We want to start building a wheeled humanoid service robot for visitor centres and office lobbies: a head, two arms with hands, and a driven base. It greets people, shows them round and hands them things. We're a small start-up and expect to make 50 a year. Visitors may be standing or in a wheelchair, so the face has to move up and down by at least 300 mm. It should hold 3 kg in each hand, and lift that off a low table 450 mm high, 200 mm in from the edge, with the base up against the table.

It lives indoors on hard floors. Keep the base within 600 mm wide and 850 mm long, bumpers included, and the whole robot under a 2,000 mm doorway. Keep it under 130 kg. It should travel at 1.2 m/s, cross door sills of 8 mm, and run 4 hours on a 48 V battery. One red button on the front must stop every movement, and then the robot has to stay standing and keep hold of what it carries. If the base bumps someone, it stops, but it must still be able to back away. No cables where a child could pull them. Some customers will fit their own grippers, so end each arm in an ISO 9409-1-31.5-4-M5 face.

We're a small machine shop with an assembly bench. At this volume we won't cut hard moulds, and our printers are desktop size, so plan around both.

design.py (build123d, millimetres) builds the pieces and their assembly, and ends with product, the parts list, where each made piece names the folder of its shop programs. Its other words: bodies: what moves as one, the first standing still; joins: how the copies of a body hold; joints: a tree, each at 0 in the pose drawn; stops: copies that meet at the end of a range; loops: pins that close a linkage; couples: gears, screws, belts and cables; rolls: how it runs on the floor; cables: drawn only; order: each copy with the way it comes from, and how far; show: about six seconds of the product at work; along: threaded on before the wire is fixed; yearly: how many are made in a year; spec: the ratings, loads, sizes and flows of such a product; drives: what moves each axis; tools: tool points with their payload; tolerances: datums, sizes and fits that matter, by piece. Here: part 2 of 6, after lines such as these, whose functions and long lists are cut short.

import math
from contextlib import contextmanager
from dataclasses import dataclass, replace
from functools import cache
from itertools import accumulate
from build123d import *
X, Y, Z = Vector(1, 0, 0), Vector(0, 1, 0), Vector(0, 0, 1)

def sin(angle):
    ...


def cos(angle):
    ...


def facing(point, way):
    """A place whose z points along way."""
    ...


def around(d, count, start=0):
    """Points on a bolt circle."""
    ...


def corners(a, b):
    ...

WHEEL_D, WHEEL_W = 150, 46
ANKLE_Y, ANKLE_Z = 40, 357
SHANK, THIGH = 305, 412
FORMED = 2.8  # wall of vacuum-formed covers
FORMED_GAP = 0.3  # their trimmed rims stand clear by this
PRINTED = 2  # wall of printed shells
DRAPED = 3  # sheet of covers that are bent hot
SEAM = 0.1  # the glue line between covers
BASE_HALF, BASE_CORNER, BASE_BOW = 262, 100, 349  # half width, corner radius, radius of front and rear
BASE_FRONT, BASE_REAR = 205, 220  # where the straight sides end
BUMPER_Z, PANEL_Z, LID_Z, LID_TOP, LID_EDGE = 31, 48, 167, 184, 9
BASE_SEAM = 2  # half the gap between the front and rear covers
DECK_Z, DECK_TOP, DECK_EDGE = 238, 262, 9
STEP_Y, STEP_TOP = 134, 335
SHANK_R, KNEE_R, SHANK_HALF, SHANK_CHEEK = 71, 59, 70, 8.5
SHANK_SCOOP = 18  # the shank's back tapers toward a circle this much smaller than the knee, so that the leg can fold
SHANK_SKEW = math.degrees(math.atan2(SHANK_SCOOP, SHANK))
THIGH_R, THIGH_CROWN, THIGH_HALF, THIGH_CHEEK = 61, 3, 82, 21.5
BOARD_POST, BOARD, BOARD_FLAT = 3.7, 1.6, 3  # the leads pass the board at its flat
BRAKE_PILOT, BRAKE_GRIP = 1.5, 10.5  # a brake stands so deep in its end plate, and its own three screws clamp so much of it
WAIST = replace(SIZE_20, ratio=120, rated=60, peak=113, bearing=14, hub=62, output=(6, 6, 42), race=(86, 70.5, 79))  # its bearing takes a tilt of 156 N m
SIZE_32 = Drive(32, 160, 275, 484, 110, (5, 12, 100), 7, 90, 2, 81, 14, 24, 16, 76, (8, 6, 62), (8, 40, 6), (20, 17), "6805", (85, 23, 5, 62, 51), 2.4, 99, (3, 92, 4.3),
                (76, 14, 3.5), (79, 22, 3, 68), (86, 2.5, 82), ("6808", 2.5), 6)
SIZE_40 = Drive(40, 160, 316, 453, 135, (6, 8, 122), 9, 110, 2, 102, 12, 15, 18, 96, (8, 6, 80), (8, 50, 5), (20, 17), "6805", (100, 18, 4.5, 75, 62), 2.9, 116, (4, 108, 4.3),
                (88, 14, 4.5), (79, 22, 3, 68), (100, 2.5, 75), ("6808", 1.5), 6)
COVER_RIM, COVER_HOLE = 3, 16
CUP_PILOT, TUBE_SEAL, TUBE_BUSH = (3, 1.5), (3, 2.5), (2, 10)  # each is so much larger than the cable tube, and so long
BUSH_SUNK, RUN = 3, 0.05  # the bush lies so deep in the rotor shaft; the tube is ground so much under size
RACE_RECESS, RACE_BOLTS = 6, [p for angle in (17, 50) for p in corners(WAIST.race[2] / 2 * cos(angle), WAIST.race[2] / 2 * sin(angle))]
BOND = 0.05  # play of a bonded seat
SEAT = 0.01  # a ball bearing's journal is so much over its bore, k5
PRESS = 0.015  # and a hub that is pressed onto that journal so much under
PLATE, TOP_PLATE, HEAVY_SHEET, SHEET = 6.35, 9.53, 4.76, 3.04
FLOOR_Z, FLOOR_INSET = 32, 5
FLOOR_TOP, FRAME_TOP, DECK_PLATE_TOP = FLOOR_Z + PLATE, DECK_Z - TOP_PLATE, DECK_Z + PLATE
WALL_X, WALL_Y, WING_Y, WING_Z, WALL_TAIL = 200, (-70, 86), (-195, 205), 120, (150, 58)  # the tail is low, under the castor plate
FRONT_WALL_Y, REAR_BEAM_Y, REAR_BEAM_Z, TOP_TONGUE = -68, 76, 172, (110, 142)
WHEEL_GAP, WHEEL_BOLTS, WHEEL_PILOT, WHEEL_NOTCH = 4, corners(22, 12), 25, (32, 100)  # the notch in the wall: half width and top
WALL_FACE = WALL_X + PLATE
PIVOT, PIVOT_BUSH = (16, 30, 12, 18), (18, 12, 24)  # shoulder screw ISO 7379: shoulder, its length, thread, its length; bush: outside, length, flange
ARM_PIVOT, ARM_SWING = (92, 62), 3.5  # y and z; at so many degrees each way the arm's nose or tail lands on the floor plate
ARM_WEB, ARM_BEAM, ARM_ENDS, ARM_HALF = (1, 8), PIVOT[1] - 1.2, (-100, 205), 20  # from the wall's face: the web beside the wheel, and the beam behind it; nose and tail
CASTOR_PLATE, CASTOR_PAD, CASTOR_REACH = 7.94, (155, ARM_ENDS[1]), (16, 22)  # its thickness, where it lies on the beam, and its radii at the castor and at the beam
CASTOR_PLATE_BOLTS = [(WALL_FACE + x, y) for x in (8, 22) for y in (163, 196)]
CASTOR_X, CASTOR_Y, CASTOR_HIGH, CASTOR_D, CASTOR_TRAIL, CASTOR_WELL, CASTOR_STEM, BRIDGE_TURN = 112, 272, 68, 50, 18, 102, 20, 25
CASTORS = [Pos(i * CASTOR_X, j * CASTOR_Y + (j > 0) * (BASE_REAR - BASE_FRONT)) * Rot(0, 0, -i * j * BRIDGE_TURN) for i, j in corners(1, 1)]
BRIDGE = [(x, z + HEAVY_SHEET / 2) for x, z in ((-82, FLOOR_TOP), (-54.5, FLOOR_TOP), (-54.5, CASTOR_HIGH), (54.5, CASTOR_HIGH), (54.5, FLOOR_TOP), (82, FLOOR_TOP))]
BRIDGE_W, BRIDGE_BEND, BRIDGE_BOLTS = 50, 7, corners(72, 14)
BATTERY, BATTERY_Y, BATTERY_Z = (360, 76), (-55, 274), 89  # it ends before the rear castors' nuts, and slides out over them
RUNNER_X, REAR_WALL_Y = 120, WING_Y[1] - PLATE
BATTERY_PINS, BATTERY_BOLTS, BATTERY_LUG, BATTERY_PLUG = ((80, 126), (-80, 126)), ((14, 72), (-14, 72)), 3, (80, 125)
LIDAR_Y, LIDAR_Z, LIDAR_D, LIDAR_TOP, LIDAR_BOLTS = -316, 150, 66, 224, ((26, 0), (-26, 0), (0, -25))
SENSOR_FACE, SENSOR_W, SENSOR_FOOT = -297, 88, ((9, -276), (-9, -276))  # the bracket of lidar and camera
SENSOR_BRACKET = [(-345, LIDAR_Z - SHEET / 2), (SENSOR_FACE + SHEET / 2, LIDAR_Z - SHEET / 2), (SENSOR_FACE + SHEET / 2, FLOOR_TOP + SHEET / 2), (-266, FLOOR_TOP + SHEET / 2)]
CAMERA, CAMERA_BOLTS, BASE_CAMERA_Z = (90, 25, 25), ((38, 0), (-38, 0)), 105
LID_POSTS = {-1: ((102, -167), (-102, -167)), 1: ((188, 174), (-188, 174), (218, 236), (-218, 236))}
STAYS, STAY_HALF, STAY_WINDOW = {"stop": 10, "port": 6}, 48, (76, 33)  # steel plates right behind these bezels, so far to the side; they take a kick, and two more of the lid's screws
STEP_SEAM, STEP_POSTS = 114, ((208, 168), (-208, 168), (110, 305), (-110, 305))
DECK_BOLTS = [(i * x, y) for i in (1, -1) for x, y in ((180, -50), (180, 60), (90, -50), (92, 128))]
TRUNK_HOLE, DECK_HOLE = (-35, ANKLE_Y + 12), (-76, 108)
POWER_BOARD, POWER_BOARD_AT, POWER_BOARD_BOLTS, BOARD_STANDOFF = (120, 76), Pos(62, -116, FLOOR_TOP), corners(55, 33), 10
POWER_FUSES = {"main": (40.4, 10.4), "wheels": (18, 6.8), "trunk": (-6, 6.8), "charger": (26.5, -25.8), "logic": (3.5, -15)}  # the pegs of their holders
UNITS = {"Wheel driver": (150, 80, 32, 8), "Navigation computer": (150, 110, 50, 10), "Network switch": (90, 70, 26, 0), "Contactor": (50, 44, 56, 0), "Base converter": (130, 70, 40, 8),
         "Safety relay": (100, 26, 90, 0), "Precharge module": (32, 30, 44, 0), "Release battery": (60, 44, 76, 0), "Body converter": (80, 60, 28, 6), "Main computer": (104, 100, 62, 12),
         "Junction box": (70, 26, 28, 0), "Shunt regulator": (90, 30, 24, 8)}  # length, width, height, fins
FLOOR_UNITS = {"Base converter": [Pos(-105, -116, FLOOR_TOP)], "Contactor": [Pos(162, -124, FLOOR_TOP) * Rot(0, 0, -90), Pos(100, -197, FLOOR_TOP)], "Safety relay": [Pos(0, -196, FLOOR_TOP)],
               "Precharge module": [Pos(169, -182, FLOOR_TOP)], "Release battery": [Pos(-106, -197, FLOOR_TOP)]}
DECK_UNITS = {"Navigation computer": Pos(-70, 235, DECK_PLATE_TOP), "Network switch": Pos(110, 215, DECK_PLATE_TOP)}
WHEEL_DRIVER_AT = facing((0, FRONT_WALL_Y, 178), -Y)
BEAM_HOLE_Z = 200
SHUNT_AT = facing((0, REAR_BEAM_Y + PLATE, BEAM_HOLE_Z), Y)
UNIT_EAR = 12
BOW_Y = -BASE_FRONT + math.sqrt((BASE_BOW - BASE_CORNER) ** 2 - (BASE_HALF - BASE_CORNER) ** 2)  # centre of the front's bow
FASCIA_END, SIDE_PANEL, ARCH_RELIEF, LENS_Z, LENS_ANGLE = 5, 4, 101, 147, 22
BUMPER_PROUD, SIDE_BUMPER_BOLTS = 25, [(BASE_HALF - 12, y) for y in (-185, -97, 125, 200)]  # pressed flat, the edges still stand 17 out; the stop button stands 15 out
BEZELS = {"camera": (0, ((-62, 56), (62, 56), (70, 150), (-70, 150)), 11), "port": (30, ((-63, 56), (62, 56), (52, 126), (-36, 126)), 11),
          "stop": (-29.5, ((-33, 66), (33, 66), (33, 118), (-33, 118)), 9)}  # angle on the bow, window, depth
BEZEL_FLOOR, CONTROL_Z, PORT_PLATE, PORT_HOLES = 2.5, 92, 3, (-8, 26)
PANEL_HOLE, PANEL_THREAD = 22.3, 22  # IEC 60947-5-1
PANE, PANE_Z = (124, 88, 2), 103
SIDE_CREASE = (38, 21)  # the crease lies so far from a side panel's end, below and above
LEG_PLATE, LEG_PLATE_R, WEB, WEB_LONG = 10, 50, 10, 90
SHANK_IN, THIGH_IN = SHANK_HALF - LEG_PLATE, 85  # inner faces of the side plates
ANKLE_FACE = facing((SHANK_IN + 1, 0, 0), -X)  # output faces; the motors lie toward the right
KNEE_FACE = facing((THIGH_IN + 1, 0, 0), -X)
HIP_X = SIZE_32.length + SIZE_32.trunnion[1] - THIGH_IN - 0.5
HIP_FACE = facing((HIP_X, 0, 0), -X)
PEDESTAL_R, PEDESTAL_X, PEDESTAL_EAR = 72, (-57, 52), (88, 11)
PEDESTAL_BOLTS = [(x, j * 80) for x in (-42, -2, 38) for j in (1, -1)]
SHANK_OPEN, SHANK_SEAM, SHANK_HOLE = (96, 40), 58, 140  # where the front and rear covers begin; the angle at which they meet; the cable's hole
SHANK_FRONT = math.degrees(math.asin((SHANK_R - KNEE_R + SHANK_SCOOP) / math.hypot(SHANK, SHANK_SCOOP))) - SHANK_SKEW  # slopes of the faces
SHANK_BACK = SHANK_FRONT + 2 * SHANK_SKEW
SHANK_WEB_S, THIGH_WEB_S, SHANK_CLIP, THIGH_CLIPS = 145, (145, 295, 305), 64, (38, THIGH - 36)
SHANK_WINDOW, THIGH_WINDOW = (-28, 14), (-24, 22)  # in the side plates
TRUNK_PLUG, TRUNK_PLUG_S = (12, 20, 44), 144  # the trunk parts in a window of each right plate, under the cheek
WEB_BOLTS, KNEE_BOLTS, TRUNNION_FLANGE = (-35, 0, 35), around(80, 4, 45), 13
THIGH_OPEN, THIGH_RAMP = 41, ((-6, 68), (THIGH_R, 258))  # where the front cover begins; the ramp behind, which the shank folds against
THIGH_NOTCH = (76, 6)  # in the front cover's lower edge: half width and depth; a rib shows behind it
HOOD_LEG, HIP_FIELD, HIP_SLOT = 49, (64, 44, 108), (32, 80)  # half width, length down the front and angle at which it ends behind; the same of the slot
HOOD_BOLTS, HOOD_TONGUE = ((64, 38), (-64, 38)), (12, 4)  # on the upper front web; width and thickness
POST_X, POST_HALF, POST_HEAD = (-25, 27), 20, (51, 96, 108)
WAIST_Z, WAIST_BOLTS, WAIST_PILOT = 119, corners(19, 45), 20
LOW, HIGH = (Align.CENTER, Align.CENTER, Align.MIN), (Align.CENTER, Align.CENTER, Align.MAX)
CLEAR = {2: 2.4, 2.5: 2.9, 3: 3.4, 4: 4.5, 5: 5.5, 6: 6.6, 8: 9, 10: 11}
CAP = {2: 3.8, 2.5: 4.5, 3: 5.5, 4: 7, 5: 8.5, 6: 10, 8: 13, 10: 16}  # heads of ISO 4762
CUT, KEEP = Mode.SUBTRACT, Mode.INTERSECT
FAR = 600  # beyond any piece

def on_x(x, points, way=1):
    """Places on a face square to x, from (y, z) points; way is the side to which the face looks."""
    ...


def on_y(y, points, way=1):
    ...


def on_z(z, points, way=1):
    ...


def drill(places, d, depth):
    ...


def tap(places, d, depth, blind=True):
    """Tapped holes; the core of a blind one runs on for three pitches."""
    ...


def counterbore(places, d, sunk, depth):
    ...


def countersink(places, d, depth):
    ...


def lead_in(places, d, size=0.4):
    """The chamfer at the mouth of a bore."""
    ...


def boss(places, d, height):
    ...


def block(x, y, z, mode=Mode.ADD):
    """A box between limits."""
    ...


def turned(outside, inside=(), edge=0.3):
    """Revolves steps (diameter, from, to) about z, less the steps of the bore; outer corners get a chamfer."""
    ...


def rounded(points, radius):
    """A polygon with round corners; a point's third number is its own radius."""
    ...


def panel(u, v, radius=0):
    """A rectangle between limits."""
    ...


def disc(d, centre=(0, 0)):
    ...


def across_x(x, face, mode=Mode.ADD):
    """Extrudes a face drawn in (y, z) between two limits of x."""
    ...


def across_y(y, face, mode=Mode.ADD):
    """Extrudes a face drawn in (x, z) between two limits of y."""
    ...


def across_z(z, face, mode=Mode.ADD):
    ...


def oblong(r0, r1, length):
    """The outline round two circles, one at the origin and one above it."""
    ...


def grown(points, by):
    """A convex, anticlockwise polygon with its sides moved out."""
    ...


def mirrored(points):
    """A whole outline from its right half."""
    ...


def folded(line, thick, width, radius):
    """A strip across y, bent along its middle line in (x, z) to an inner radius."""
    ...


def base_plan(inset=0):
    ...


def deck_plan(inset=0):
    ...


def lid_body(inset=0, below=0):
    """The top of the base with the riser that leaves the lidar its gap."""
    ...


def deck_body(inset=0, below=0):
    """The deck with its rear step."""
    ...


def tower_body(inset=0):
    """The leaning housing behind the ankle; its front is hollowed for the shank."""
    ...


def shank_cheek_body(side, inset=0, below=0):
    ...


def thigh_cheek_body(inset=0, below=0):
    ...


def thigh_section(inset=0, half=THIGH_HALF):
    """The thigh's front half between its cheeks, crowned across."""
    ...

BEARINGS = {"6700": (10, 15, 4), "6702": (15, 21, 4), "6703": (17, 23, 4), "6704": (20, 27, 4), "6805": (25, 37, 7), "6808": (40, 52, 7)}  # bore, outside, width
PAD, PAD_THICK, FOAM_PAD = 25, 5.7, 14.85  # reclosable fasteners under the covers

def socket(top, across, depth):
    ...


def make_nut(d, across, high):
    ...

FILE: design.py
def make_unit(length, width, height, fins=0):
    """A cased electrical unit with two ears for M4 and a row of sockets."""
    with BuildPart() as case:
        Box(length, width, height, align=LOW)
        fillet(case.edges().filter_by(Axis.Z), 3)
        Box(length + 2 * UNIT_EAR, 2 * UNIT_EAR, 2, align=LOW)
        drill(on_z(2, ((s * (length + UNIT_EAR) / 2, 0) for s in (1, -1))), CLEAR[4], 2)
        if fins:
            with Locations((0, 0, height)), GridLocations(length / (fins + 1), 1, fins, 1):
                Box(length / (fins + 1) / 2, width, height / 2.5, mode=CUT)
        with Locations((0, -width / 2, height / 2.5)), GridLocations(length / 4, 1, 3, 1):
            Box(length / 6, 6, height / 5, mode=CUT)
    return case.part


# ================================================================ joint drives
def stack_holes(s):
    return around(s.bolts[2], s.bolts[1])


def output_holes(s):
    return around(s.output[2], s.output[1], 180 / s.output[1])


def flex_holes(s):
    return around(s.flex[1], 8, 22.5)


def dowel_holes(s):
    return around(s.output[2], 2) if s.dowel else []


def lid_holes(s):
    return around(s.lid[1], 4, 45)


def board_holes(s):
    return around(s.board[3], 3, 90)


def brake_holes(s):
    return around(s.board[3], 3, 30)


def lead_hole(s):
    """Where the motor's leads pass end plate and brake, and the hole's size."""
    d = 3.8 if s.size < 30 else 6.2
    return -min((s.brake[0] + s.board[3]) / 4, (s.brake[0] - d) / 2 - 0.4), d


def ring_seat(s, place):
    """What a link's ring has for a drive whose output face lies at place: the pilot bore and the screw holes."""
    front, back = place * Pos(0, 0, s.bearing) * Rot(180, 0, 0), place * Pos(0, 0, s.bearing + s.cup)
    drill([back], s.pilot, s.cup)
    lead_in([front, back], s.pilot)
    drill([back * Pos(p) for p in stack_holes(s)], CLEAR[s.bolts[0]], s.cup)


def output_seat(s, place, thick, sunk=None):
    """What the driven piece has: a recess for the output ring, and holes for screws that come from its back, thick behind the output face."""
    drill([place * Pos(0, 0, 1)], s.hub, 1)
    for p in dowel_holes(s):  # radial slots: the recess centres the ring, and the dowels only take torque
        extrude(place * Pos(p) * Rot(0, 0, 90) * Pos(0, -0.5) * oblong(s.dowel / 2 + 0.03, s.dowel / 2 + 0.03, 1), -thick, mode=CUT)
    heads = [place * Pos(*p, -thick) * Rot(180, 0, 0) for p in output_holes(s)]
    if sunk is None:
        countersink(heads, s.output[0], thick)
    else:
        drill(heads, CLEAR[s.output[0]], thick)
        if sunk:
            drill(heads, CAP[s.output[0]] + 1, sunk)


def make_output_ring(s):
    """Its spigot centres the flexspline; the cable tube is pressed in up to the lip."""
    top = s.bearing + CUP_PILOT[1]
    with BuildPart() as ring:
        turned([(s.hub - 0.02, 0, s.bearing), (s.tube[0] + CUP_PILOT[0] - 0.02, s.bearing, top)], [(s.tube[1], 0, 1), (s.tube[0] - RUN - 0.03, 1, top)])
        tap(on_z(s.bearing, output_holes(s)), s.output[0], s.bearing, blind=False)
        tap(on_z(s.bearing, flex_holes(s)), s.flex[0], s.bearing, blind=False)
        if s.dowel:
            drill(on_z(0, dowel_holes(s), -1), s.dowel - 2 * SEAT, s.bearing - 2)
    return ring.part


def make_roller_ring(s):
    top, (outside, centring, _) = s.bearing + s.spigot, s.race or (s.d, s.pilot, None)
    with BuildPart() as ring:
        turned([(centring - 0.5, 1.5, s.seat), (outside, s.seat, s.bearing), (centring - 0.02, s.bearing, top)], [(s.hub + 0.04, 1.5, s.bearing - 0.3), (max(s.teeth_d, s.hub) + 1.5, s.bearing - 0.3, top)])
        drill(on_z(s.bearing, RACE_BOLTS if s.race else stack_holes(s)), CLEAR[s.bolts[0]], s.bearing - s.seat)
    return ring.part


def make_flexspline(s):
    """Its fine teeth are drawn as a smooth face."""
    thread, circle, thick = s.flex
    wall, high = 0.4 + s.teeth_d / 100, s.cup + s.spline
    with BuildPart() as cup:
        turned([(circle + CAP[thread] + 2, 0, 0.4), (s.teeth_d - 0.3, 0.4, high)],
               [(s.tube[0] + CUP_PILOT[0], 0, thick), (circle + CAP[thread] + 2, thick, thick), (circle + CAP[thread] + 2, 0.4 + wall, 0.4 + wall), (s.teeth_d - 0.3 - 2 * wall, 0.4 + wall, high)], 0)
        drill(on_z(thick, flex_holes(s)), CLEAR[thread], thick)
    return cup.part


def make_circular_spline(s):
    with BuildPart() as ring:
        turned([(s.pilot - 0.02, -s.spigot, 0), (s.d, 0, s.spline), (s.pilot - 0.02, s.spline, s.spline + s.spigot - 0.3)], [(s.teeth_d + 0.1, -s.spigot, s.spline + s.spigot - 0.3)])
        drill(on_z(s.spline, stack_holes(s)), CLEAR[s.bolts[0]], s.spline)
    return ring.part


def make_wave_generator(s):
    """Its hub stops on the front bearing's inner ring."""
    d, stop = s.teeth_d - 1.6 - s.teeth_d / 50, s.spigot + 1
    with BuildPart() as plug:
        turned([(d, 0.3 - s.spline, -0.3), (s.balls[0] + 1.8, -0.3, stop)], [(s.balls[0] - PRESS, 0.3 - s.spline, stop)])
        with Locations((0, 0, -0.3)):
            Torus(0.43 * d, 0.03 * d, mode=CUT)  # the gap between the races of its thin bearing
    return plug.part


def make_stator(s):
    outside, stack, ends, gap, _ = s.motor
    with BuildPart() as stator:
        turned([(outside - 4, -ends, 0), (outside, 0, stack), (outside - 4, stack, stack + ends)], [(gap + 2.6, -ends, 0), (gap, 0, stack), (gap + 2.6, stack, stack + ends)], 0)
        with Locations((0, 0, -ends), (0, 0, stack + ends)), PolarLocations((outside + gap) / 4, 12):
            Box(outside / 4, 1, ends, mode=CUT)  # between the coils
    return stator.part


def make_rotor(s):
    _, stack, _, gap, bore = s.motor
    with BuildPart() as rotor:
        turned([(gap - 1.2, -1, stack + 1)], [(bore, -1, stack + 1)], 0)
        with Locations((0, 0, stack / 2)), PolarLocations(gap / 2 - 0.6, 10):
            Box(3, 0.6, stack + 2, mode=CUT)  # between the magnets
    return rotor.part


def make_brake(s):
    """Coil, armature and pressure plate, with three holes for its own screws, three tapped posts for the board and a cable groove in its rim."""
    (d, thick, _), (lead_x, wide) = s.brake, lead_hole(s)
    slot, bore = s.board[3] - 4 * s.board[2], s.balls[0] + 6
    with BuildPart() as brake:
        turned([(d, 0, thick)], [(bore, 0, 0.15 * thick), (slot, 0.15 * thick, 0.4 * thick), (bore, 0.4 * thick, thick)], 0)
        boss(on_z(thick, board_holes(s)), 2.25 * s.board[2], BOARD_POST)
        tap(on_z(thick + BOARD_POST, board_holes(s)), s.board[2], 3 * s.board[2])
        counterbore(on_z(thick, brake_holes(s)), s.board[2], thick - BRAKE_GRIP, thick)
        across_z((0, thick), panel((-d, lead_x + wide / 2), (-wide / 2, wide / 2), 1.5), CUT)
    return brake.part


def make_brake_disc(s):
    """Its hub stops on the rear bearing's inner ring. The lining floats on the hub's splines; both are drawn as one."""
    thick, (journal, _, width) = s.brake[1], s.balls
    stop, lining = s.rear_bearing + width - s.brake_z, (0.15 * thick + 0.2, 0.4 * thick - 0.2)
    with BuildPart() as disc:
        turned([(journal + 1.8, stop, lining[0]), (s.board[3] - 4 * s.board[2] - 1.5, *lining), (journal + 4, lining[1], thick - 2.5)], [(journal - PRESS, stop, thick - 2.5)], 0)
    return disc.part


def make_motor_encoder(s):
    """From the back of the brake; its rim stands round the output's ring."""
    journal = s.balls[0]
    with BuildPart() as ring:
        turned([(journal + 4, -2.5, 0.3), (journal + 14, 0.3, 2.3)], [(journal + BOND, -2.5, 0.9), (journal + 7, 0.9, 2.3)], 0)
    return ring.part


def make_output_encoder(s):
    """Its hub reaches into the rotor shaft, and its lip stops on the tube's end."""
    with BuildPart() as ring:
        turned([(s.tube[0] + 1.4, -2, 1.3), (s.balls[0] + 6, 1.3, 2.3)], [(s.tube[0] - RUN + 0.03, -2, 1.9), (s.tube[1], 1.9, 2.3)], 0)
    return ring.part


def make_tube_seal(s):
    """It shuts the gear's grease out of the gap round the cable tube."""
    more, long = TUBE_SEAL
    with BuildPart() as seal:
        turned([(s.tube[0] + more + 0.1, 0, long)], [(s.tube[0] - 0.3, 0, 0.8), (s.tube[0] + 1, 0.8, long)], 0)
    return seal.part


def make_tube_bush(s):
    """It centres the tube's free end, right under the encoder."""
    more, long = TUBE_BUSH
    with BuildPart() as bush:
        turned([(s.tube[0] + more + 0.04, 0, long)], [(s.tube[0], 0, long)], 0.2)
    return bush.part


def make_motor_housing(s):
    outside, (_, ball_d, _), thread = s.motor[0], s.balls, 1.5 * s.bolts[0] + 2
    flange = max(s.bulkhead, thread) + 6  # it keeps a floor under the blind holes
    with BuildPart() as housing:
        turned([(s.d, 0, flange), (s.case, flange, s.housing)] if s.case < s.d else [(s.d, 0, s.housing)],
               [(s.pilot, 0, s.spigot), (ball_d - 2, s.spigot, s.spigot + 1), (ball_d - 0.01, s.spigot + 1, s.bulkhead), (outside - 2.4, s.bulkhead, s.stack[0]), (outside + BOND, s.stack[0], s.housing)])
        tap(on_z(0, stack_holes(s), -1), s.bolts[0], thread)
        tap(on_z(s.housing, lid_holes(s)), s.lid[0], 2.5 * s.lid[0])
    return housing.part


def make_rotor_shaft(s):
    journal, bore = s.balls[0], s.motor[4]
    low, high = s.stack[0] - 1, s.stack[1] + 1
    ends = (0.3 - s.spline, s.brake_z + s.brake[1] + 0.3)
    seal, bush = ends[0] + TUBE_SEAL[1], ends[1] - BUSH_SUNK - TUBE_BUSH[1]
    with BuildPart() as shaft:
        turned([(journal + SEAT, ends[0], s.bulkhead), (journal + 1.8, s.bulkhead, low - 1.5), (bore + 2, low - 1.5, low), (bore - BOND, low, high),
                (journal + 1.8, high, s.rear_bearing), (journal + SEAT, s.rear_bearing, ends[1])],
               [(s.tube[0] + TUBE_SEAL[0], ends[0], seal), (s.tube[0] + 1, seal, bush), (s.tube[0] + TUBE_BUSH[0], bush, ends[1])])
    return shaft.part


def make_end_plate(s):
    """Its rim centres the brake within, and the cover without."""
    _, ball_d, width = s.balls
    front, step, back, spigot = s.rear_bearing - s.housing, s.lid[2], s.brake_z - s.housing, 1.5
    seat = front + width + 0.1
    with BuildPart() as plate:
        turned([(ball_d + 7, front, -spigot), (s.motor[0] + 0.02, -spigot, 0), (s.case, 0, step), (s.cover[0] - 2 * s.cover[1] - 0.03, step, back + BRAKE_PILOT)],
               [(ball_d, front, seat), (ball_d - 2, seat, back), (s.brake[0] + 0.05, back, back + BRAKE_PILOT)])
        drill(on_z(step, lid_holes(s)), CLEAR[s.lid[0]], step)
        tap(on_z(back, brake_holes(s)), s.board[2], back + spigot, blind=False)
        drill(on_z(back, [(lead_hole(s)[0], 0)]), lead_hole(s)[1], back + spigot)
    return plate.part


def make_lead_sleeve(s):
    """From the end plate's back, down through its hole."""
    hole, long = lead_hole(s)[1], s.brake_z - s.housing + 1.5
    with BuildPart() as sleeve:
        turned([(hole + 0.1, -long, 0)], [(hole - 0.9, -long, 0)], 0)
    return sleeve.part


def cable_mouth(s):
    """Where the cable enters the cover's side, and the hole's size: it passes the plugs one by one, before its slit grommet goes in."""
    return (s.board_z - 1.5, 8.5) if s.size < 30 else (s.board_z + 3.5, 12)


def make_drive_cover(s):
    d, wall = s.cover[:2]
    step, end = s.lid[2], s.cover[2] - s.housing
    outside, inside = [(s.case, step, step + COVER_RIM), (d, step + COVER_RIM, end)], [(d - 2 * wall, step, end - wall)]
    if s.trunnion:
        (bore, _, width), shoulder = BEARINGS[s.trunnion[0]], s.trunnion[1]
        outside += [(bore + 2, end, end + shoulder), (bore + SEAT * bore / 20, end + shoulder, end + shoulder + width - 0.3)]
        inside += [(0.8 * bore, end - wall, outside[-1][2])]
    else:
        inside += [(COVER_HOLE, end - wall, end)]
    with BuildPart() as cover:
        turned(outside, inside)
        drill(on_z(step + COVER_RIM, lid_holes(s)), CLEAR[s.lid[0]], COVER_RIM)
        z, hole = cable_mouth(s)
        drill(on_x(-d / 2, [(0, z - s.housing)], -1), hole, wall + 1)
    return cover.part


def make_cable_tube(s):
    end = s.motor_z + s.brake_z + s.brake[1] + 1.9
    with BuildPart() as tube:
        turned([(s.tube[0] - RUN, 1, end)], [(s.tube[1], 1, end)])
    return tube.part


def make_drive_board(s):
    d, hole, thread, _ = s.board
    with BuildPart() as board:
        Cylinder(d / 2, BOARD, align=LOW)
        block((-d, BOARD_FLAT - d / 2), (-d, d), (0, BOARD), CUT)
        drill([Pos(0, 0, BOARD)], hole, BOARD)
        drill(on_z(BOARD, board_holes(s)), thread + 0.2, BOARD)
    return board.part


# ================================================================ base
def ears(name, at=Pos()):
    return [at * Pos(i * (UNITS[name][0] + UNIT_EAR) / 2, 0) for i in (1, -1)]


def end_at(end):
    """The front's pieces lie as drawn; turned by this they lie at the rear."""
    return Pos() if end < 0 else Pos(0, BASE_REAR - BASE_FRONT) * Rot(0, 0, 180)


def bumper_bolts():
    inset, corner = 14, BASE_HALF - BASE_CORNER
    return [(0, BOW_Y - BASE_BOW + inset), *((i * (corner + (BASE_CORNER - inset) * sin(65)), -BASE_FRONT - (BASE_CORNER - inset) * cos(65)) for i in (1, -1))]


def make_floor_plate():
    top = Pos(0, 0, FLOOR_TOP)
    with BuildPart() as floor:
        across_z((FLOOR_Z, FLOOR_TOP), base_plan(FLOOR_INSET))
        for side in (1, -1):
            across_z((0, FAR), panel((side * (WALL_X + PLATE + 4), side * FAR), (-WHEEL_D / 2 - WHEEL_GAP, WHEEL_D / 2 + WHEEL_GAP), 4), CUT)
        drill([top * at for at in CASTORS], CASTOR_WELL, PLATE)
        tap([top * at * Pos(p) for at in CASTORS if at.position.Y < 0 for p in BRIDGE_BOLTS], 5, PLATE, False)
        tap(on_z(FLOOR_TOP, SENSOR_FOOT), 5, PLATE, False)
        tap(on_z(FLOOR_TOP, mirrored(SIDE_BUMPER_BOLTS)), 4, PLATE, False)
        tap([ear for name, places in FLOOR_UNITS.items() for at in places for ear in ears(name, at)] + [top * end_at(end) * Pos(p) for end in (1, -1) for p in bumper_bolts()], 4, PLATE, False)
        tap([POWER_BOARD_AT * Pos(p) for p in POWER_BOARD_BOLTS], 3, PLATE, False)
        countersink(on_z(FLOOR_Z, [*LID_POSTS[1], *LID_POSTS[-1]], -1), 4, PLATE)
    return floor.part


def make_side_wall():
    (front, rear), (nose, tail) = WALL_Y, WING_Y
    with BuildPart() as wall:
        across_x((0, PLATE), rounded([(nose, FLOOR_TOP, 0), (tail, FLOOR_TOP, 0), (tail, WALL_TAIL[1]), WALL_TAIL, (rear, WING_Z + 40), (rear, FRAME_TOP, 0), (front, FRAME_TOP, 0), (front, WING_Z + 40), (nose, WING_Z - 40)], 10))
        across_x((0, PLATE), panel((front + 30, rear - 30), (WING_Z + 20, FRAME_TOP - 25), 15), CUT)
        across_x((0, PLATE), panel((-WHEEL_NOTCH[0], WHEEL_NOTCH[0]), (0, WHEEL_NOTCH[1]), 4), CUT)
        drill(on_x(PLATE, [ARM_PIVOT]), PIVOT[2] + 0.2, PLATE)
    return wall.part


def stay_at(name):
    return on_bow(BEZELS[name][0]) * Pos(STAYS[name], BEZELS[name][2] + BEZEL_FLOOR)


def lid_screws(end):
    """Over the posts and, in front, over the stays."""
    return [*LID_POSTS[end], *(tuple((stay_at(name) * Pos(0, PLATE / 2)).position)[:2] for name in STAYS if end < 0)]


def make_fascia_stay():
    top, (wide, high) = LID_TOP - FORMED, STAY_WINDOW
    with BuildPart() as stay:
        across_y((0, PLATE), rounded(mirrored([(STAY_HALF, FLOOR_TOP, 0), (STAY_HALF, 124), (9, top, 0)]), 10))
        across_y((0, PLATE), panel((-wide / 2, wide / 2), (CONTROL_Z - high / 2, CONTROL_Z + high / 2), 3), CUT)
        tap(on_z(top, [(0, PLATE / 2)]), 3, 9)
    return stay.part


def make_front_wall():
    thick = (FRONT_WALL_Y, FRONT_WALL_Y + PLATE)
    with BuildPart() as wall:
        across_y(thick, panel((-WALL_X, WALL_X), (FLOOR_TOP, FRAME_TOP)))
        across_y(thick, panel((-60, 60), (FLOOR_TOP + 20, 120), 15), CUT)
        for side in (1, -1):
            across_y(thick, panel((side * 100, side * 190), (FLOOR_TOP + 25, FRAME_TOP - 22), 15), CUT)
        tap(ears("Wheel driver", WHEEL_DRIVER_AT), 4, PLATE, False)
        drill(on_y(FRONT_WALL_Y, BATTERY_PINS, -1), 11, PLATE)
    return wall.part


def make_battery_runner():
    with BuildPart() as runner:
        across_x((-PLATE / 2, PLATE / 2), panel((FRONT_WALL_Y + PLATE, REAR_WALL_Y), (FLOOR_TOP, BATTERY_Z)))
    return runner.part


def make_rear_wall():
    thick = (REAR_WALL_Y, WING_Y[1])
    with BuildPart() as wall:
        across_y(thick, panel((-RUNNER_X - 10, RUNNER_X + 10), (FLOOR_TOP, BATTERY_Z - 0.5)))
        tap(on_y(thick[1], BATTERY_BOLTS), 5, PLATE, False)
    return wall.part


def make_rear_beam():
    with BuildPart() as beam:
        across_y((REAR_BEAM_Y, REAR_BEAM_Y + PLATE), panel((-WALL_X, WALL_X), (REAR_BEAM_Z, FRAME_TOP)))
        drill(on_y(REAR_BEAM_Y, [(side * DECK_HOLE[0], BEAM_HOLE_Z) for side in (1, -1)], -1), 28, PLATE)
        tap(ears("Shunt regulator", SHUNT_AT), 4, PLATE, False)
    return beam.part


def make_top_plate():
    half, (tongue, tip) = WALL_X + PLATE, TOP_TONGUE
    with BuildPart() as plate:
        across_z((FRAME_TOP, DECK_Z), rounded(mirrored([(half, WALL_Y[0], 0), (half, WALL_Y[1], 0), (tongue + 40, WALL_Y[1]), (tongue, tip)]), 10))
        drill(on_z(DECK_Z, [TRUNK_HOLE]), 32, TOP_PLATE)
        drill(on_z(DECK_Z, [DECK_HOLE]), 26, TOP_PLATE)
        tap(on_z(DECK_Z, [(x, y + ANKLE_Y) for x, y in PEDESTAL_BOLTS]), 8, TOP_PLATE, False)
        tap(on_z(DECK_Z, DECK_BOLTS), 6, TOP_PLATE, False)
    return plate.part


def side_span(end):
    """How far the straight side reaches from the wheel toward that end."""
    return end * ((BASE_REAR if end > 0 else BASE_FRONT) - FASCIA_END - SEAM)


def make_side_bumper_edge(side):
    """It runs on past the wheel, and stands clear of it."""
    arch, bolts = WHEEL_D / 2 + WHEEL_GAP, [(side * x, y) for x, y in SIDE_BUMPER_BOLTS]
    with BuildPart() as bumper:
        block((side * (BASE_HALF - FLOOR_INSET + SEAM), side * (BASE_HALF + BUMPER_PROUD)), (side_span(-1), side_span(1)), (BUMPER_Z, PANEL_Z))
        fillet([e for e in bumper.edges().filter_by(Axis.Y) if abs(e.center().X) > BASE_HALF], 5)
        block((0, side * (BASE_HALF + 2)), (-arch, arch), (0, FAR), CUT)
        boss(on_z(FLOOR_TOP, bolts), 24, 3)
        drill(on_z(FLOOR_TOP + 3, bolts), CLEAR[4], 3)
    return bumper.part


def make_castor_bridge():
    with BuildPart() as bridge:
        folded(BRIDGE, HEAVY_SHEET, BRIDGE_W, BRIDGE_BEND)
        drill(on_z(FLOOR_TOP + HEAVY_SHEET, BRIDGE_BOLTS), CLEAR[5], HEAVY_SHEET)
        drill([Pos(0, 0, CASTOR_HIGH + HEAVY_SHEET)], CLEAR[10], HEAVY_SHEET)
    return bridge.part


def make_castor_stem():
    with BuildPart() as stem:
        turned([(16, CASTOR_HIGH - 14, CASTOR_HIGH - 6), (34, CASTOR_HIGH - 6, CASTOR_HIGH), (10, CASTOR_HIGH, CASTOR_HIGH + CASTOR_STEM)])
    return stem.part


def make_castor_fork():
    with BuildPart() as fork:
        turned([(34, CASTOR_D + 2, CASTOR_HIGH - 6.1)], [(16.1, CASTOR_D + 2, CASTOR_HIGH - 6.1)])
        across_x((-5, 5), rounded([(-14, CASTOR_D + 3, 0), (-4, 14), (CASTOR_TRAIL + 14, 14), (CASTOR_TRAIL + 14, CASTOR_D - 8), (14, CASTOR_D + 3, 0)], 6))
        drill(on_x(5, [(CASTOR_TRAIL, CASTOR_D / 2)]), 8.1, 10)
    return fork.part


def make_castor_wheels():
    with BuildPart() as wheels:
        turned([(CASTOR_D, -24, -5.5), (8, -5.5, 5.5), (CASTOR_D, 5.5, 24)], edge=0)
        fillet([e for e in wheels.edges().filter_by(GeomType.CIRCLE) if e.radius > 20], 4)
    return wheels.part

def make_wheel_arm(side):
    """From the wall's face."""
    (inner, outer), (pivot_y, pivot_z), (nose, tail), axle = ARM_WEB, ARM_PIVOT, ARM_ENDS, WHEEL_D / 2
    under = lambda y: pivot_z + (FLOOR_TOP - pivot_z + abs(y - pivot_y) * sin(ARM_SWING)) / cos(ARM_SWING)
    outline = rounded([(nose, under(nose), 0), (tail, under(tail), 0), (tail, CASTOR_HIGH, 0), (CASTOR_PAD[0] - 15, CASTOR_HIGH), (26, axle + ARM_HALF), (-26, axle + ARM_HALF), (nose, under(nose) + 14, 5)], 20)
    places = lambda x, points, way=1: on_x(side * x, points, side * way)
    with BuildPart() as arm:
        across_x((side * inner, side * outer), outline)
        across_x((side * outer, side * ARM_BEAM), outline & panel((axle + 3, FAR), (0, FAR)))
        drill(places(ARM_BEAM, [ARM_PIVOT]), PIVOT_BUSH[0], ARM_BEAM)
        lead_in(places(ARM_BEAM, [ARM_PIVOT]) + places(inner, [ARM_PIVOT], -1), PIVOT_BUSH[0])
        drill(places(outer, [(0, axle)]), WHEEL_PILOT, outer)
        lead_in(places(outer, [(0, axle)]), WHEEL_PILOT)
        drill(places(outer, [(y, axle + z) for y, z in WHEEL_BOLTS]), CLEAR[6], outer)
        tap(on_z(CASTOR_HIGH, [(side * (x - WALL_FACE), y) for x, y in CASTOR_PLATE_BOLTS]), 6, 14)
    return arm.part


def make_castor_plate():
    """It reaches from the left wheel arm to the rear castor, and serves on the right when it is turned over."""
    castor, pad = CASTORS[0].position, (WALL_FACE + ARM_WEB[0], WALL_FACE + ARM_BEAM)
    reach, top = Vector(sum(pad) / 2, CASTOR_PAD[1] - 17) - castor, CASTOR_PLATE / 2
    with BuildPart() as plate:
        outline = (Pos(castor) * Rot(0, 0, math.degrees(math.atan2(reach.Y, reach.X)) - 90) * oblong(*CASTOR_REACH, reach.length) + panel(pad, CASTOR_PAD, 4)).face()
        across_z((-top, top), outline.fillet_2d(5, [v for v in outline.vertices() if min(abs(v.X - x) for x in pad) < 0.01 and v.Y > CASTOR_PAD[0] + 5]))
        drill(on_z(top, CASTOR_PLATE_BOLTS), CLEAR[6], CASTOR_PLATE)
        drill([Pos(castor.X, castor.Y, top)], CLEAR[10], CASTOR_PLATE)
    return plate.part


def make_pivot_screw():
    d, long, thread, threaded = PIVOT
    with BuildPart() as screw:
        turned([(thread, -threaded, -4), (thread - 2.5, -4, 0), (d - 0.03, 0, long), (1.5 * d, long, long + 11)])
        socket(long + 11, 8, 6)
    return screw.part


def make_pivot_bush():
    outside, long, flange = PIVOT_BUSH
    with BuildPart() as bush:
        turned([(outside + 0.04, 1 - long, 0), (flange, 0, 1)], [(PIVOT[0] + 0.02, 1 - long, 1)], 0.2)
    return bush.part


def make_wheel_stator():
    """From the face that is screwed to the arm, outward."""
    with BuildPart() as stator:
        turned([(WHEEL_PILOT - 0.03, -5, 0), (70, 0, 8), (40, 8, 10), (104, 10, 41)])
        tap(on_z(0, WHEEL_BOLTS, -1), 6, 8, False)
    return stator.part


def make_drive_wheel():
    outer = BASE_HALF - WALL_FACE - ARM_WEB[1]
    inner = outer - WHEEL_W
    with BuildPart() as wheel:
        turned([(WHEEL_D, inner, outer)], edge=0)
        fillet(wheel.edges().filter_by(GeomType.CIRCLE), 6)
        drill(on_z(inner, [(0, 0)], -1), 104.2, 41.2 - inner)
        across_z((outer - 0.8, outer), disc(77) - disc(75), CUT)
        drill(on_z(outer, around(100, 6) + around(52, 3, 90)), 5.5, 2)
    return wheel.part


def make_battery():
    """Two pins hold its front in the chassis, and two screws through a lug its rear."""
    (wide, high), (front, rear), (plug_x, plug_z) = BATTERY, BATTERY_Y, BATTERY_PLUG
    with BuildPart() as pack:
        across_z((BATTERY_Z, BATTERY_Z + high), panel((-wide / 2, wide / 2), BATTERY_Y, 6))
        boss(on_y(front, BATTERY_PINS, -1), 10, front - FRONT_WALL_Y + 2)
        across_y((WING_Y[1], WING_Y[1] + BATTERY_LUG), panel((-24, 24), (BATTERY_BOLTS[0][1] - 10, BATTERY_Z + 4), 3))
        drill(on_y(WING_Y[1] + BATTERY_LUG, BATTERY_BOLTS), CLEAR[5], BATTERY_LUG)
        block((plug_x - 20, plug_x + 20), (rear, rear + 14), (plug_z - 25, plug_z))  # its power plug
    return pack.part


def make_sensor_bracket():
    """Drawn with the robot's y along x."""
    foot_half = 19
    with BuildPart() as bracket:
        folded(SENSOR_BRACKET, SHEET, SENSOR_W, SHEET)
        for side in (1, -1):
            across_x((SENSOR_FACE - 1, 0), rounded([(side * foot_half, 0), (side * FAR, 0), (side * FAR, 90), (side * SENSOR_W / 2, 90), (side * foot_half, 80)], 0), CUT)
        drill(on_z(FLOOR_TOP + SHEET, [(y, x) for x, y in SENSOR_FOOT]), CLEAR[5], SHEET)
        tap(on_z(LIDAR_Z, [(LIDAR_Y + y, x) for x, y in LIDAR_BOLTS]), 3, SHEET, False)
        tap(on_x(SENSOR_FACE, [(x, BASE_CAMERA_Z) for x, _ in CAMERA_BOLTS], -1), 3, SHEET, False)
        drill(on_x(SENSOR_FACE, [(0, BASE_CAMERA_Z)], -1), 14, SHEET)
    return bracket.part


def make_lidar():
    body, top = LID_TOP + 1 - LIDAR_Z, LIDAR_TOP - LIDAR_Z
    with BuildPart() as lidar:
        Cylinder(LIDAR_D / 2, body, align=LOW)
        with Locations((0, 0, body)):
            Cone(21, 17.5, top - body, align=LOW)
        fillet(lidar.edges().sort_by(Axis.Z)[-1], 4)
        counterbore(on_z(body, LIDAR_BOLTS), 3, body - 5, body)
    return lidar.part


def make_depth_camera():
    """It looks along z."""
    length, high, deep = CAMERA
    with BuildPart() as camera:
        across_z((0, deep), panel((-length / 2, length / 2), (-high / 2, high / 2), 10))
        drill(on_z(deep, [(x, 0) for x in (-26, -8, 10, 26)]), 10, 1)
        counterbore(on_z(deep, CAMERA_BOLTS), 3, deep - 5, deep)
    return camera.part


def make_power_board():
    with BuildPart() as board:
        Box(*POWER_BOARD, BOARD, align=LOW)
        drill(on_z(BOARD, POWER_BOARD_BOLTS), 3.2, BOARD)
        drill(on_z(BOARD, POWER_FUSES.values()), 2.4, BOARD)
    return board.part


def make_bumper_edge():
    with BuildPart() as bumper:
        across_z((BUMPER_Z, PANEL_Z), base_plan(-BUMPER_PROUD))
        fillet(bumper.edges().filter_by(Plane.XY), 5)
        across_z((0, FAR), base_plan(FLOOR_INSET - SEAM), CUT)
        block((-FAR, FAR), (FASCIA_END - BASE_FRONT - 1, FAR), (0, FAR), CUT)
        boss(on_z(FLOOR_TOP, bumper_bolts()), 24, 3)
        drill(on_z(FLOOR_TOP + 3, bumper_bolts()), CLEAR[4], 3)
    return bumper.part


def make_lid_post():
    long = LID_TOP - FORMED - FLOOR_TOP
    with BuildPart() as post:
        Cylinder(6, long, align=LOW)
        tap([Pos(0, 0, long)], 3, 9)
        tap(on_z(0, [(0, 0)], -1), 4, 12)
    return post.part


def make_step_post():
    with BuildPart() as post:
        Cylinder(10, STEP_TOP - FORMED - PAD_THICK - DECK_PLATE_TOP, align=LOW)
        tap(on_z(0, [(0, 0)], -1), 4, 12)
    return post.part


def make_lid(end):
    with BuildPart() as lid:
        add(lid_body(0, 5))
        add(lid_body(FORMED, 8), mode=CUT)
        block((-FAR, FAR), (end * BASE_SEAM, end * FAR), (LID_Z, DECK_Z - 2.5), KEEP)
        countersink(on_z(LID_TOP, lid_screws(end)), 3, FORMED)
        if end < 0:
            drill(on_z(LID_TOP, [(0, LIDAR_Y)]), LIDAR_D + 6, 2 * FORMED)
    return lid.part


def on_bow(angle):
    """A place on the fascia; its y points inward."""
    return Pos(0, BOW_Y) * Rot(0, 0, angle) * Pos(0, -BASE_BOW)


def radial(points, radius, depths, inner=None):
    """A window in (x, z) whose sides run toward the centre of the bow."""
    ends = [Plane.XZ.offset(-y) * rounded([(u * (1 - y / BASE_BOW), z) for u, z in outline], radius) for y, outline in zip(depths, (points, inner or points))]
    return Solid.make_loft([face.outer_wire() for face in ends], ruled=True)


def fascia_band(inset=0, thick=DRAPED, z=(PANEL_Z, LID_Z - SEAM)):
    across_z(z, base_plan(inset))
    across_z(z, base_plan(inset + thick), CUT)
    block((-FAR, FAR), (FASCIA_END - BASE_FRONT, FAR), (-FAR, FAR), CUT)


def lens_room(side, gap=0):
    with BuildPart(mode=Mode.PRIVATE) as room_:
        slant = [(6.5 + gap, LENS_Z + gap), (60, LENS_Z + gap), (60, LID_Z + 2), (-7.5 + gap, LID_Z + 2)]
        add(on_bow(side * LENS_ANGLE) * radial([(side * u, z) for u, z in slant], 0, (-10, 20)))
        block((side * 160, side * FAR), (-FAR, 0), (LENS_Z + gap, LID_Z + 2))
    return room_.part


def make_front_fascia():
    with BuildPart() as fascia:
        fascia_band()
        for angle, window, _ in BEZELS.values():
            add(on_bow(angle) * radial(window, 5, (-5, 20)), mode=CUT)
        for side in (1, -1):
            add(lens_room(side), mode=CUT)
    return fascia.part


def make_rear_fascia():
    with BuildPart() as fascia:
        fascia_band()
        for k in range(-7, 8):  # air slots
            add(on_bow(2 * k) * radial([(-2.5, 80), (2.5, 80), (2.5, 135), (-2.5, 135)], 2.4, (-5, 10)), mode=CUT)
    return fascia.part


def make_base_lens(side):
    with BuildPart() as lens:
        fascia_band()
        add(lens_room(side, SEAM), mode=KEEP)
    return lens.part


def make_base_light_strip():
    with BuildPart() as strip:
        fascia_band(DRAPED + SEAM, 2.5, (-5, 5))
        block((148, FAR), (-FAR, -BASE_FRONT - 5), (-5, 5), KEEP)
    return strip.part


def bezel(name):
    """A tub that fills a window of the fascia and is bonded behind it."""
    _, window, depth = BEZELS[name]
    add(radial(grown(window, 6), 8, (0, depth + BEZEL_FLOOR)))
    across_z((0, FAR), disc(2 * (BASE_BOW - DRAPED - SEAM), (0, BASE_BOW)), KEEP)
    across_y((-1, depth + 1), rounded([(u * (1 - (u * u / 2 / BASE_BOW + DRAPED) / BASE_BOW), z) for u, z in grown(window, -2 * SEAM)], 5))
    across_z((0, FAR), disc(2 * BASE_BOW, (0, BASE_BOW)), KEEP)
    add(radial(grown(window, -2.5), 4, (-1, depth), grown(window, -7)), mode=CUT)
    return depth


def make_camera_bezel():
    with BuildPart() as tub:
        depth = bezel("camera")
        across_y((0, depth + BEZEL_FLOOR), rounded(grown(BEZELS["camera"][1], -11), 3), CUT)
    return tub.part


def make_camera_window():
    with BuildPart() as pane:
        across_z((0, PANE[2]), panel((-PANE[0] / 2, PANE[0] / 2), (-PANE[1] / 2, PANE[1] / 2), 4))
    return pane.part


def make_port_bezel():
    with BuildPart() as tub:
        depth = bezel("port")
        across_y((depth - PORT_PLATE, depth), rounded([(-32, 70), (46, 70), (42, 114), (-20, 114)], 6))
        drill(on_y(depth - PORT_PLATE, [(u, CONTROL_Z) for u in PORT_HOLES], -1), PANEL_HOLE, 10)
    return tub.part


def make_stop_bezel():
    with BuildPart() as tub:
        drill(on_y(bezel("stop"), [(0, CONTROL_Z)], -1), PANEL_HOLE, 10)
    return tub.part


def make_stop_button():
    with BuildPart() as button:
        turned([(PANEL_THREAD, -12, 0), (29, 0, 6), (20, 6, 10), (38, 10, 24)], edge=0)
        fillet(button.edges().sort_by(Axis.Z)[-1], 4)
    return button.part


def make_stop_contact_block():
    with BuildPart() as contacts:
        Box(30, 30, 38, align=HIGH)
        drill([Pos()], PANEL_THREAD, 12)
    return contacts.part


def make_panel_nut():
    with BuildPart() as nut:
        add(Pos(0, 0, -3) * make_nut(PANEL_THREAD, 25, 3))
    return nut.part


def make_charging_socket():
    with BuildPart() as inlet:
        turned([(PANEL_THREAD, -22, 0), (27, 0, 2.5)])
        drill([Pos(0, 0, 2.5)], 16, 3)
        drill(on_z(0, around(8, 3)), 2.5, 10)  # sunk contacts: they are live
    return inlet.part


def make_power_switch():
    with BuildPart() as switch:
        turned([(PANEL_THREAD, -26, 0), (25, 0, 2), (17, 2, 3)])
    return switch.part


def make_side_panel(side, end):
    thick, face, axle, arch = (side * (BASE_HALF - SIDE_PANEL), side * BASE_HALF), (side * (BASE_HALF - 1.2), side * BASE_HALF), WHEEL_D / 2, WHEEL_D / 2 + WHEEL_GAP
    with BuildPart() as cover:
        across_x(thick, panel((end * BASE_SEAM, side_span(end)), (PANEL_Z, LID_Z - SEAM)))
        for x, r, rise in ((thick, arch, 2), (face, ARCH_RELIEF, 0)):  # the arch leaves the wheel room to rise
            across_x(x, disc(2 * r, (0, axle + rise)) + panel((-r, r), (0, axle + rise)), CUT)
        low, high = (side_span(end) - end * back for back in SIDE_CREASE)
        across_x(face, rounded([(low, PANEL_Z), (end * FAR, PANEL_Z), (end * FAR, LID_Z), (high, LID_Z)], 0), CUT)
    return cover.part


def pedestal_plan(gap, half):
    return panel((PEDESTAL_X[0] - gap, PEDESTAL_X[1] + gap), (ANKLE_Y - half - gap, ANKLE_Y + half + gap), 3.5)


def make_deck_plate():
    thick = (DECK_Z, DECK_PLATE_TOP)
    with BuildPart() as plate:
        across_z(thick, deck_plan(FORMED + 1.2))
        across_z(thick, pedestal_plan(2, PEDESTAL_EAR[0]), CUT)
        drill(on_z(DECK_PLATE_TOP, DECK_BOLTS), CLEAR[6], PLATE)
        drill(on_z(DECK_PLATE_TOP, [DECK_HOLE]), 22, PLATE)
        tap([ear for name, at in DECK_UNITS.items() for ear in ears(name, at)], 4, PLATE, False)
        drill(on_z(DECK_PLATE_TOP, lid_screws(1) + lid_screws(-1)), 12, PLATE)  # a driver reaches the lids' screws through these
        across_z(thick, panel((-LIDAR_D / 2 - 3, LIDAR_D / 2 + 3), (-FAR, LIDAR_Y + LIDAR_D / 2 + 3), 20), CUT)  # and the lidar lifts out through this
        countersink(on_z(DECK_Z, STEP_POSTS, -1), 4, PLATE)
        for k in range(-4, 5):  # air slots
            across_z(thick, panel((k * 18 - 4, k * 18 + 4), (298, 325), 3.9), CUT)
    return plate.part


def deck_skin(y):
    add(deck_body())
    add(deck_body(FORMED, 5), mode=CUT)
    block((-FAR, FAR), y, (0, FAR), KEEP)


def pedestal_notch():
    return panel((PEDESTAL_X[0] - 2, PEDESTAL_X[1] + 2), (ANKLE_Y - PEDESTAL_R - 2, STEP_SEAM + 8), 3.5)


def make_deck_cover():
    """It draws off to the front, past the pedestal."""
    with BuildPart() as cover:
        deck_skin((-FAR, STEP_SEAM - FORMED_GAP))
        across_z((DECK_Z, DECK_TOP), pedestal_notch(), CUT)
    return cover.part


def make_step_cover():
    """It lifts off the navigation computer, with the tower."""
    with BuildPart() as cover:
        deck_skin((STEP_SEAM + FORMED_GAP, FAR))
    return cover.part


def make_tower_half(side):
    # Split in the middle to fit the printer
    with BuildPart() as half:
        add(tower_body())
        add(tower_body(PRINTED), mode=CUT)
        block((side * SEAM / 2, side * FAR), (-FAR, FAR), (STEP_TOP + SEAM, FAR), KEEP)
    return half.part


# ================================================================ leg
def shank_faces():
    """Places in the middle of the two webs, on the shank's skin, looking out."""
    return [Rot(end * slope, 0, 0) * facing((0, end * SHANK_R, SHANK_WEB_S), Y * end) for end, slope in ((-1, SHANK_FRONT), (1, SHANK_BACK))]


def shank_webs():
    return [at * Pos(0, 0, -DRAPED - PAD_THICK - WEB) for at in shank_faces()]


def thigh_webs():
    skins = (FORMED - THIGH_R - THIGH_CROWN,) * 2 + (THIGH_R - DRAPED,)
    return [facing((0, y, s), Y * y) * Pos(0, 0, -FOAM_PAD - WEB - SEAM / 2) for y, s in zip(skins, THIGH_WEB_S)]


def web_bolts(webs, x):
    return [at * facing((x, y, WEB / 2), X * x) for at in webs for y in WEB_BOLTS]


def make_pedestal():
    s, floor = SIZE_40, DECK_Z - ANKLE_Z
    front, (ear, ear_high) = ANKLE_FACE.position.X - s.bearing, PEDESTAL_EAR
    top = floor + ear_high
    with BuildPart() as pedestal:
        across_x(PEDESTAL_X, rounded([(-ear, floor), (ear, floor), (ear, top), (PEDESTAL_R, top), (PEDESTAL_R, 0), (-50, 0), (-50, -51), (-22, -72, 14), (-22, top, 14), (-ear, top)], 0))
        across_x(PEDESTAL_X, disc(2 * PEDESTAL_R))
        across_x((front, FAR), disc(s.d + 1), CUT)
        across_x((-FAR, front - s.cup), disc(s.d + 1), CUT)
        across_z((floor, -40), panel((-50, 12), (-10, 45), 10), CUT)
        ring_seat(s, ANKLE_FACE)
        drill(on_z(top, PEDESTAL_BOLTS), CLEAR[8], ear_high)
    return pedestal.part


def shank_outline(inset):
    outline = (Rot(0, 0, SHANK_SKEW) * oblong(SHANK_R - inset, KNEE_R - SHANK_SCOOP - inset, math.hypot(SHANK, SHANK_SCOOP)) + disc(2 * (KNEE_R - inset) - 0.4, (0, SHANK))).face()
    return outline.fillet_2d(5, [v for v in outline.vertices() if v.X > 0 and SHANK - KNEE_R < v.Y < SHANK - 20])


def idler_seat(s, place):
    """The seat of the second bearing, bored from the plate's inner face. The ring slides in it, so that the plate comes off with its screws."""
    _, outside, width = BEARINGS[s.trunnion[0]]
    drill([place], outside + 0.02, width + 0.7)
    drill([place], outside - 3, LEG_PLATE)
    lead_in([place], outside)


def make_shank_plate(side):
    knee, outer = Pos(0, 0, SHANK), side * SHANK_HALF
    with BuildPart() as plate:
        across_x((side * SHANK_IN, outer), shank_outline(DRAPED + 0.2))
        if side > 0:
            across_x((outer - SIZE_32.cup, outer), disc(SIZE_32.d, (0, SHANK)))
            ring_seat(SIZE_32, knee * KNEE_FACE)
            output_seat(SIZE_40, ANKLE_FACE, LEG_PLATE - 1)
        else:
            idler_seat(SIZE_40, facing((-SHANK_IN, 0, 0), X))
            drill([facing((outer, 0, SHANK), -X)], 60, LEG_PLATE)
            tap([knee * at for at in on_x(outer, KNEE_BOLTS, -1)], 6, LEG_PLATE, False)
        across_x((-FAR, FAR), panel(SHANK_WINDOW, (SHANK_HOLE - 35, SHANK_HOLE + 45), 14), CUT)
        countersink(web_bolts(shank_webs(), outer), 5, LEG_PLATE)
    return plate.part


def make_web(half, taps=()):
    with BuildPart() as web:
        Box(2 * half, WEB_LONG, WEB, align=LOW)
        across_z((0, WEB), panel((22 - half, half - 22), (-14, 14), 10), CUT)
        tap(web_bolts([Pos()], half) + web_bolts([Pos()], -half), 5, 12)
        for point in taps:
            tap(on_z(WEB, [point]), 4, WEB, False)
    return web.part


def make_shank_web():
    return make_web(SHANK_IN)


def make_thigh_web():
    return make_web(THIGH_IN, corners(*HOOD_BOLTS[0]))


def trunk_plug_at(outer, window):
    return Pos(2 - outer, window[1] - TRUNK_PLUG[1] / 2, TRUNK_PLUG_S)


def make_trunk_plug():
    """Plug and socket, mated."""
    with BuildPart() as pair:
        Box(*TRUNK_PLUG)
        fillet(pair.edges().filter_by(Axis.Z), 1)
        block((-FAR, 1 - TRUNK_PLUG[0] / 2), (-FAR, FAR), (-0.5, 0.5), CUT)
    return pair.part


def make_knee_trunnion():
    """From the shank's right face outward; a collar covers the bearing's side."""
    bore, outside, width = BEARINGS["6808"]
    shoulder = THIGH_IN + 0.5 - SHANK_HALF
    with BuildPart() as trunnion:
        turned([(59.98, -3, 0), (SIZE_32.d, 0, TRUNNION_FLANGE), (outside - 1, TRUNNION_FLANGE, shoulder - 0.4), (bore + 3, shoulder - 0.4, shoulder),
                (bore + 2 * SEAT, shoulder, shoulder + width - 0.3)], [(30, -3, shoulder + width - 0.3)])
        countersink(on_z(TRUNNION_FLANGE, KNEE_BOLTS), 6, TRUNNION_FLANGE)
    return trunnion.part


def draped(line, half):
    """A strip across x along its outer line in (y, z), which runs clockwise; a point's third number is the radius of its bend."""
    points = [Vector(p[:2]) for p in line]
    ways = [(q - p).normalized() for p, q in zip(points, points[1:])]
    inner = []
    for here, given, a, b in zip(points, line, [ways[0], *ways], [*ways, ways[-1]]):
        inner.append((*tuple(here + (a + b).cross(Z) * (DRAPED / (1 + a.dot(b))))[:2], given[2] and given[2] + math.copysign(DRAPED, a.cross(b).Z)))
    across_x((-half, half), rounded([*line, *inner[::-1]], 0))


def round_knee(start, end):
    """The corner of two tangents to the knee, at angles from the shank's axis toward the rear."""
    middle, reach = (start + end) / 2, KNEE_R / cos((end - start) / 2)
    return reach * sin(middle), SHANK + reach * cos(middle)


def past_knee(angle, by):
    return KNEE_R * sin(angle) + by * cos(angle), SHANK + KNEE_R * cos(angle) - by * sin(angle), 0


def shank_cover_line(end):
    if end < 0:
        along = SHANK_OPEN[0]
        start = (-SHANK_R * cos(SHANK_FRONT) + along * sin(SHANK_FRONT), SHANK_R * sin(SHANK_FRONT) + along * cos(SHANK_FRONT), 0)
        return [start, (*round_knee(SHANK_FRONT - 90, SHANK_SEAM - 4), KNEE_R), past_knee(SHANK_SEAM - 4, 3.2)]
    leave, on_back = 128, lambda along: (SHANK_R * cos(SHANK_BACK) - along * sin(SHANK_BACK), SHANK_R * sin(SHANK_BACK) + along * cos(SHANK_BACK))
    a, b, c, d = Vector(past_knee(leave, 0)[:2]), Vector(past_knee(leave, 1)[:2]), Vector(on_back(0)), Vector(on_back(1))
    valley = a + (b - a) * ((c - a).cross(d - c).Z / (b - a).cross(d - c).Z)
    return [past_knee(SHANK_SEAM + 4, -3.2), (*round_knee(SHANK_SEAM + 4, leave), KNEE_R), (valley.X, valley.Y, 8), (*on_back(SHANK_OPEN[1]), 0)]


def make_shank_cover(end):
    with BuildPart() as cover:
        draped(shank_cover_line(end), SHANK_HALF - SEAM)
    return cover.part


def beside(x):
    """The place of a side cover: its y runs along the link."""
    return Location(Plane((x, 0, 0), x_dir=Y * x, z_dir=X * x))


def make_shank_cheek(side):
    with BuildPart() as cheek:
        add(shank_cheek_body(side))
        add(shank_cheek_body(side, FORMED, 2), mode=CUT)
        across_z((0, FAR), disc(SIZE_32.d + 9, (0, SHANK)), CUT)
    return cheek.part


def make_thigh_plate(side):
    inner, outer, hip = side * THIGH_IN, side * (THIGH_IN + LEG_PLATE), Pos(0, 0, THIGH)
    with BuildPart() as plate:
        across_x((inner, outer), oblong(LEG_PLATE_R, LEG_PLATE_R, THIGH))
        for span in ((85, 195), (240, 335)):
            across_x((inner, outer), panel(THIGH_WINDOW, span, 16), CUT)
        for end, s in ((Pos(), SIZE_32), (hip, replace(SIZE_32, dowel=0))):  # the hip bears half the knee's load
            if side > 0:
                output_seat(s, end * KNEE_FACE, LEG_PLATE - 1)
            else:
                idler_seat(s, end * facing((inner, 0, 0), X))
        countersink(web_bolts(thigh_webs(), outer), 5, LEG_PLATE)
    return plate.part


def make_hip_hub():
    """From the hip drive's output face to the left thigh plate, which lies at -z."""
    s, long = SIZE_32, THIGH_IN - HIP_X
    with BuildPart() as hub:
        turned([(s.hub - 0.02, -long - 1, 0.3 - long), (s.hub + 6, 0.3 - long, 1)], [(44, -long - 1, 0), (s.hub, 0, 1)], 0.25)
        drill(on_z(0, output_holes(s)), CLEAR[s.output[0]], long + 1)
    return hub.part


def make_hip_yoke():
    s, (half, under, top) = SIZE_32, POST_HEAD
    rib, root = (HIP_X - s.bearing - s.cup, HIP_X - s.bearing), math.sqrt((s.d / 2) ** 2 - POST_HALF ** 2)
    with BuildPart() as yoke:
        across_x(POST_X, rounded(mirrored([(POST_HALF + 14, root - 12, 0), (POST_HALF, root + 2, 7), (POST_HALF, under, 7), (half, under, 2), (half, top, 0)]), 0))
        across_x((-FAR, rib[0]), disc(s.d + 3), CUT)
        across_x(rib, disc(s.d))
        ring_seat(s, HIP_FACE * Rot(0, 0, 180))
        across_x((-FAR, rib[0]), panel((-7, 7), (40, 76), 5), CUT)  # the cable's way
        drill([Pos(0, 0, top)], 14, top - 62)
        drill([Pos(0, 0, top)], WAIST_PILOT, 3)
        lead_in([Pos(0, 0, top)], WAIST_PILOT)
        tap(on_z(top, WAIST_BOLTS), 6, top - under, False)
    return yoke.part


def make_waist_hub():
    half, _, under = POST_HEAD
    with BuildPart() as hub:
        across_z((under, WAIST_Z + 1), panel((-POST_X[1], POST_X[1]), (-half, half), 6))
        boss([Pos(0, 0, under - 2.5)], WAIST_PILOT - 0.02, 2.5)
        output_seat(WAIST, Pos(0, 0, WAIST_Z), WAIST_Z - under)
        drill([Pos(0, 0, WAIST_Z)], 12, 20)
        drill(on_z(WAIST_Z + 1, WAIST_BOLTS), CLEAR[6], WAIST_Z + 1 - under)
    return hub.part


def make_thigh_front_cover():
    with BuildPart() as cover:
        across_z((THIGH_OPEN, THIGH - HOOD_LEG - SEAM), thigh_section() - thigh_section(FORMED, THIGH_HALF + 1))
        across_y((-FAR, 0), panel((-THIGH_NOTCH[0], THIGH_NOTCH[0]), (0, THIGH_OPEN + THIGH_NOTCH[1]), 5), CUT)
    return cover.part


def make_thigh_cover_rib():
    """It is bonded across the front cover, and carries it out to both edges."""
    with BuildPart() as rib:
        across_z((-PAD / 2, PAD / 2), thigh_section(FORMED + SEAM, THIGH_HALF - 1) & panel((-FAR, FAR), (-FAR, thigh_webs()[0].position.Y - WEB - PAD_THICK)))
    return rib.part


def thigh_cover_line():
    (y0, s0), (y1, s1) = THIGH_RAMP
    return [(y1, THIGH - HOOD_LEG - SEAM, 0), (y1, s1, 40), (y0, s0, 0)]


def make_thigh_rear_cover():
    with BuildPart() as cover:
        draped(thigh_cover_line(), THIGH_HALF - SEAM)
    return cover.part


def make_thigh_cheek():
    with BuildPart() as cheek:
        add(thigh_cheek_body())
        add(thigh_cheek_body(FORMED, 2), mode=CUT)
        block((-FAR, FAR), (-FAR, FAR), (0, FORMED_GAP), CUT)
    return cheek.part
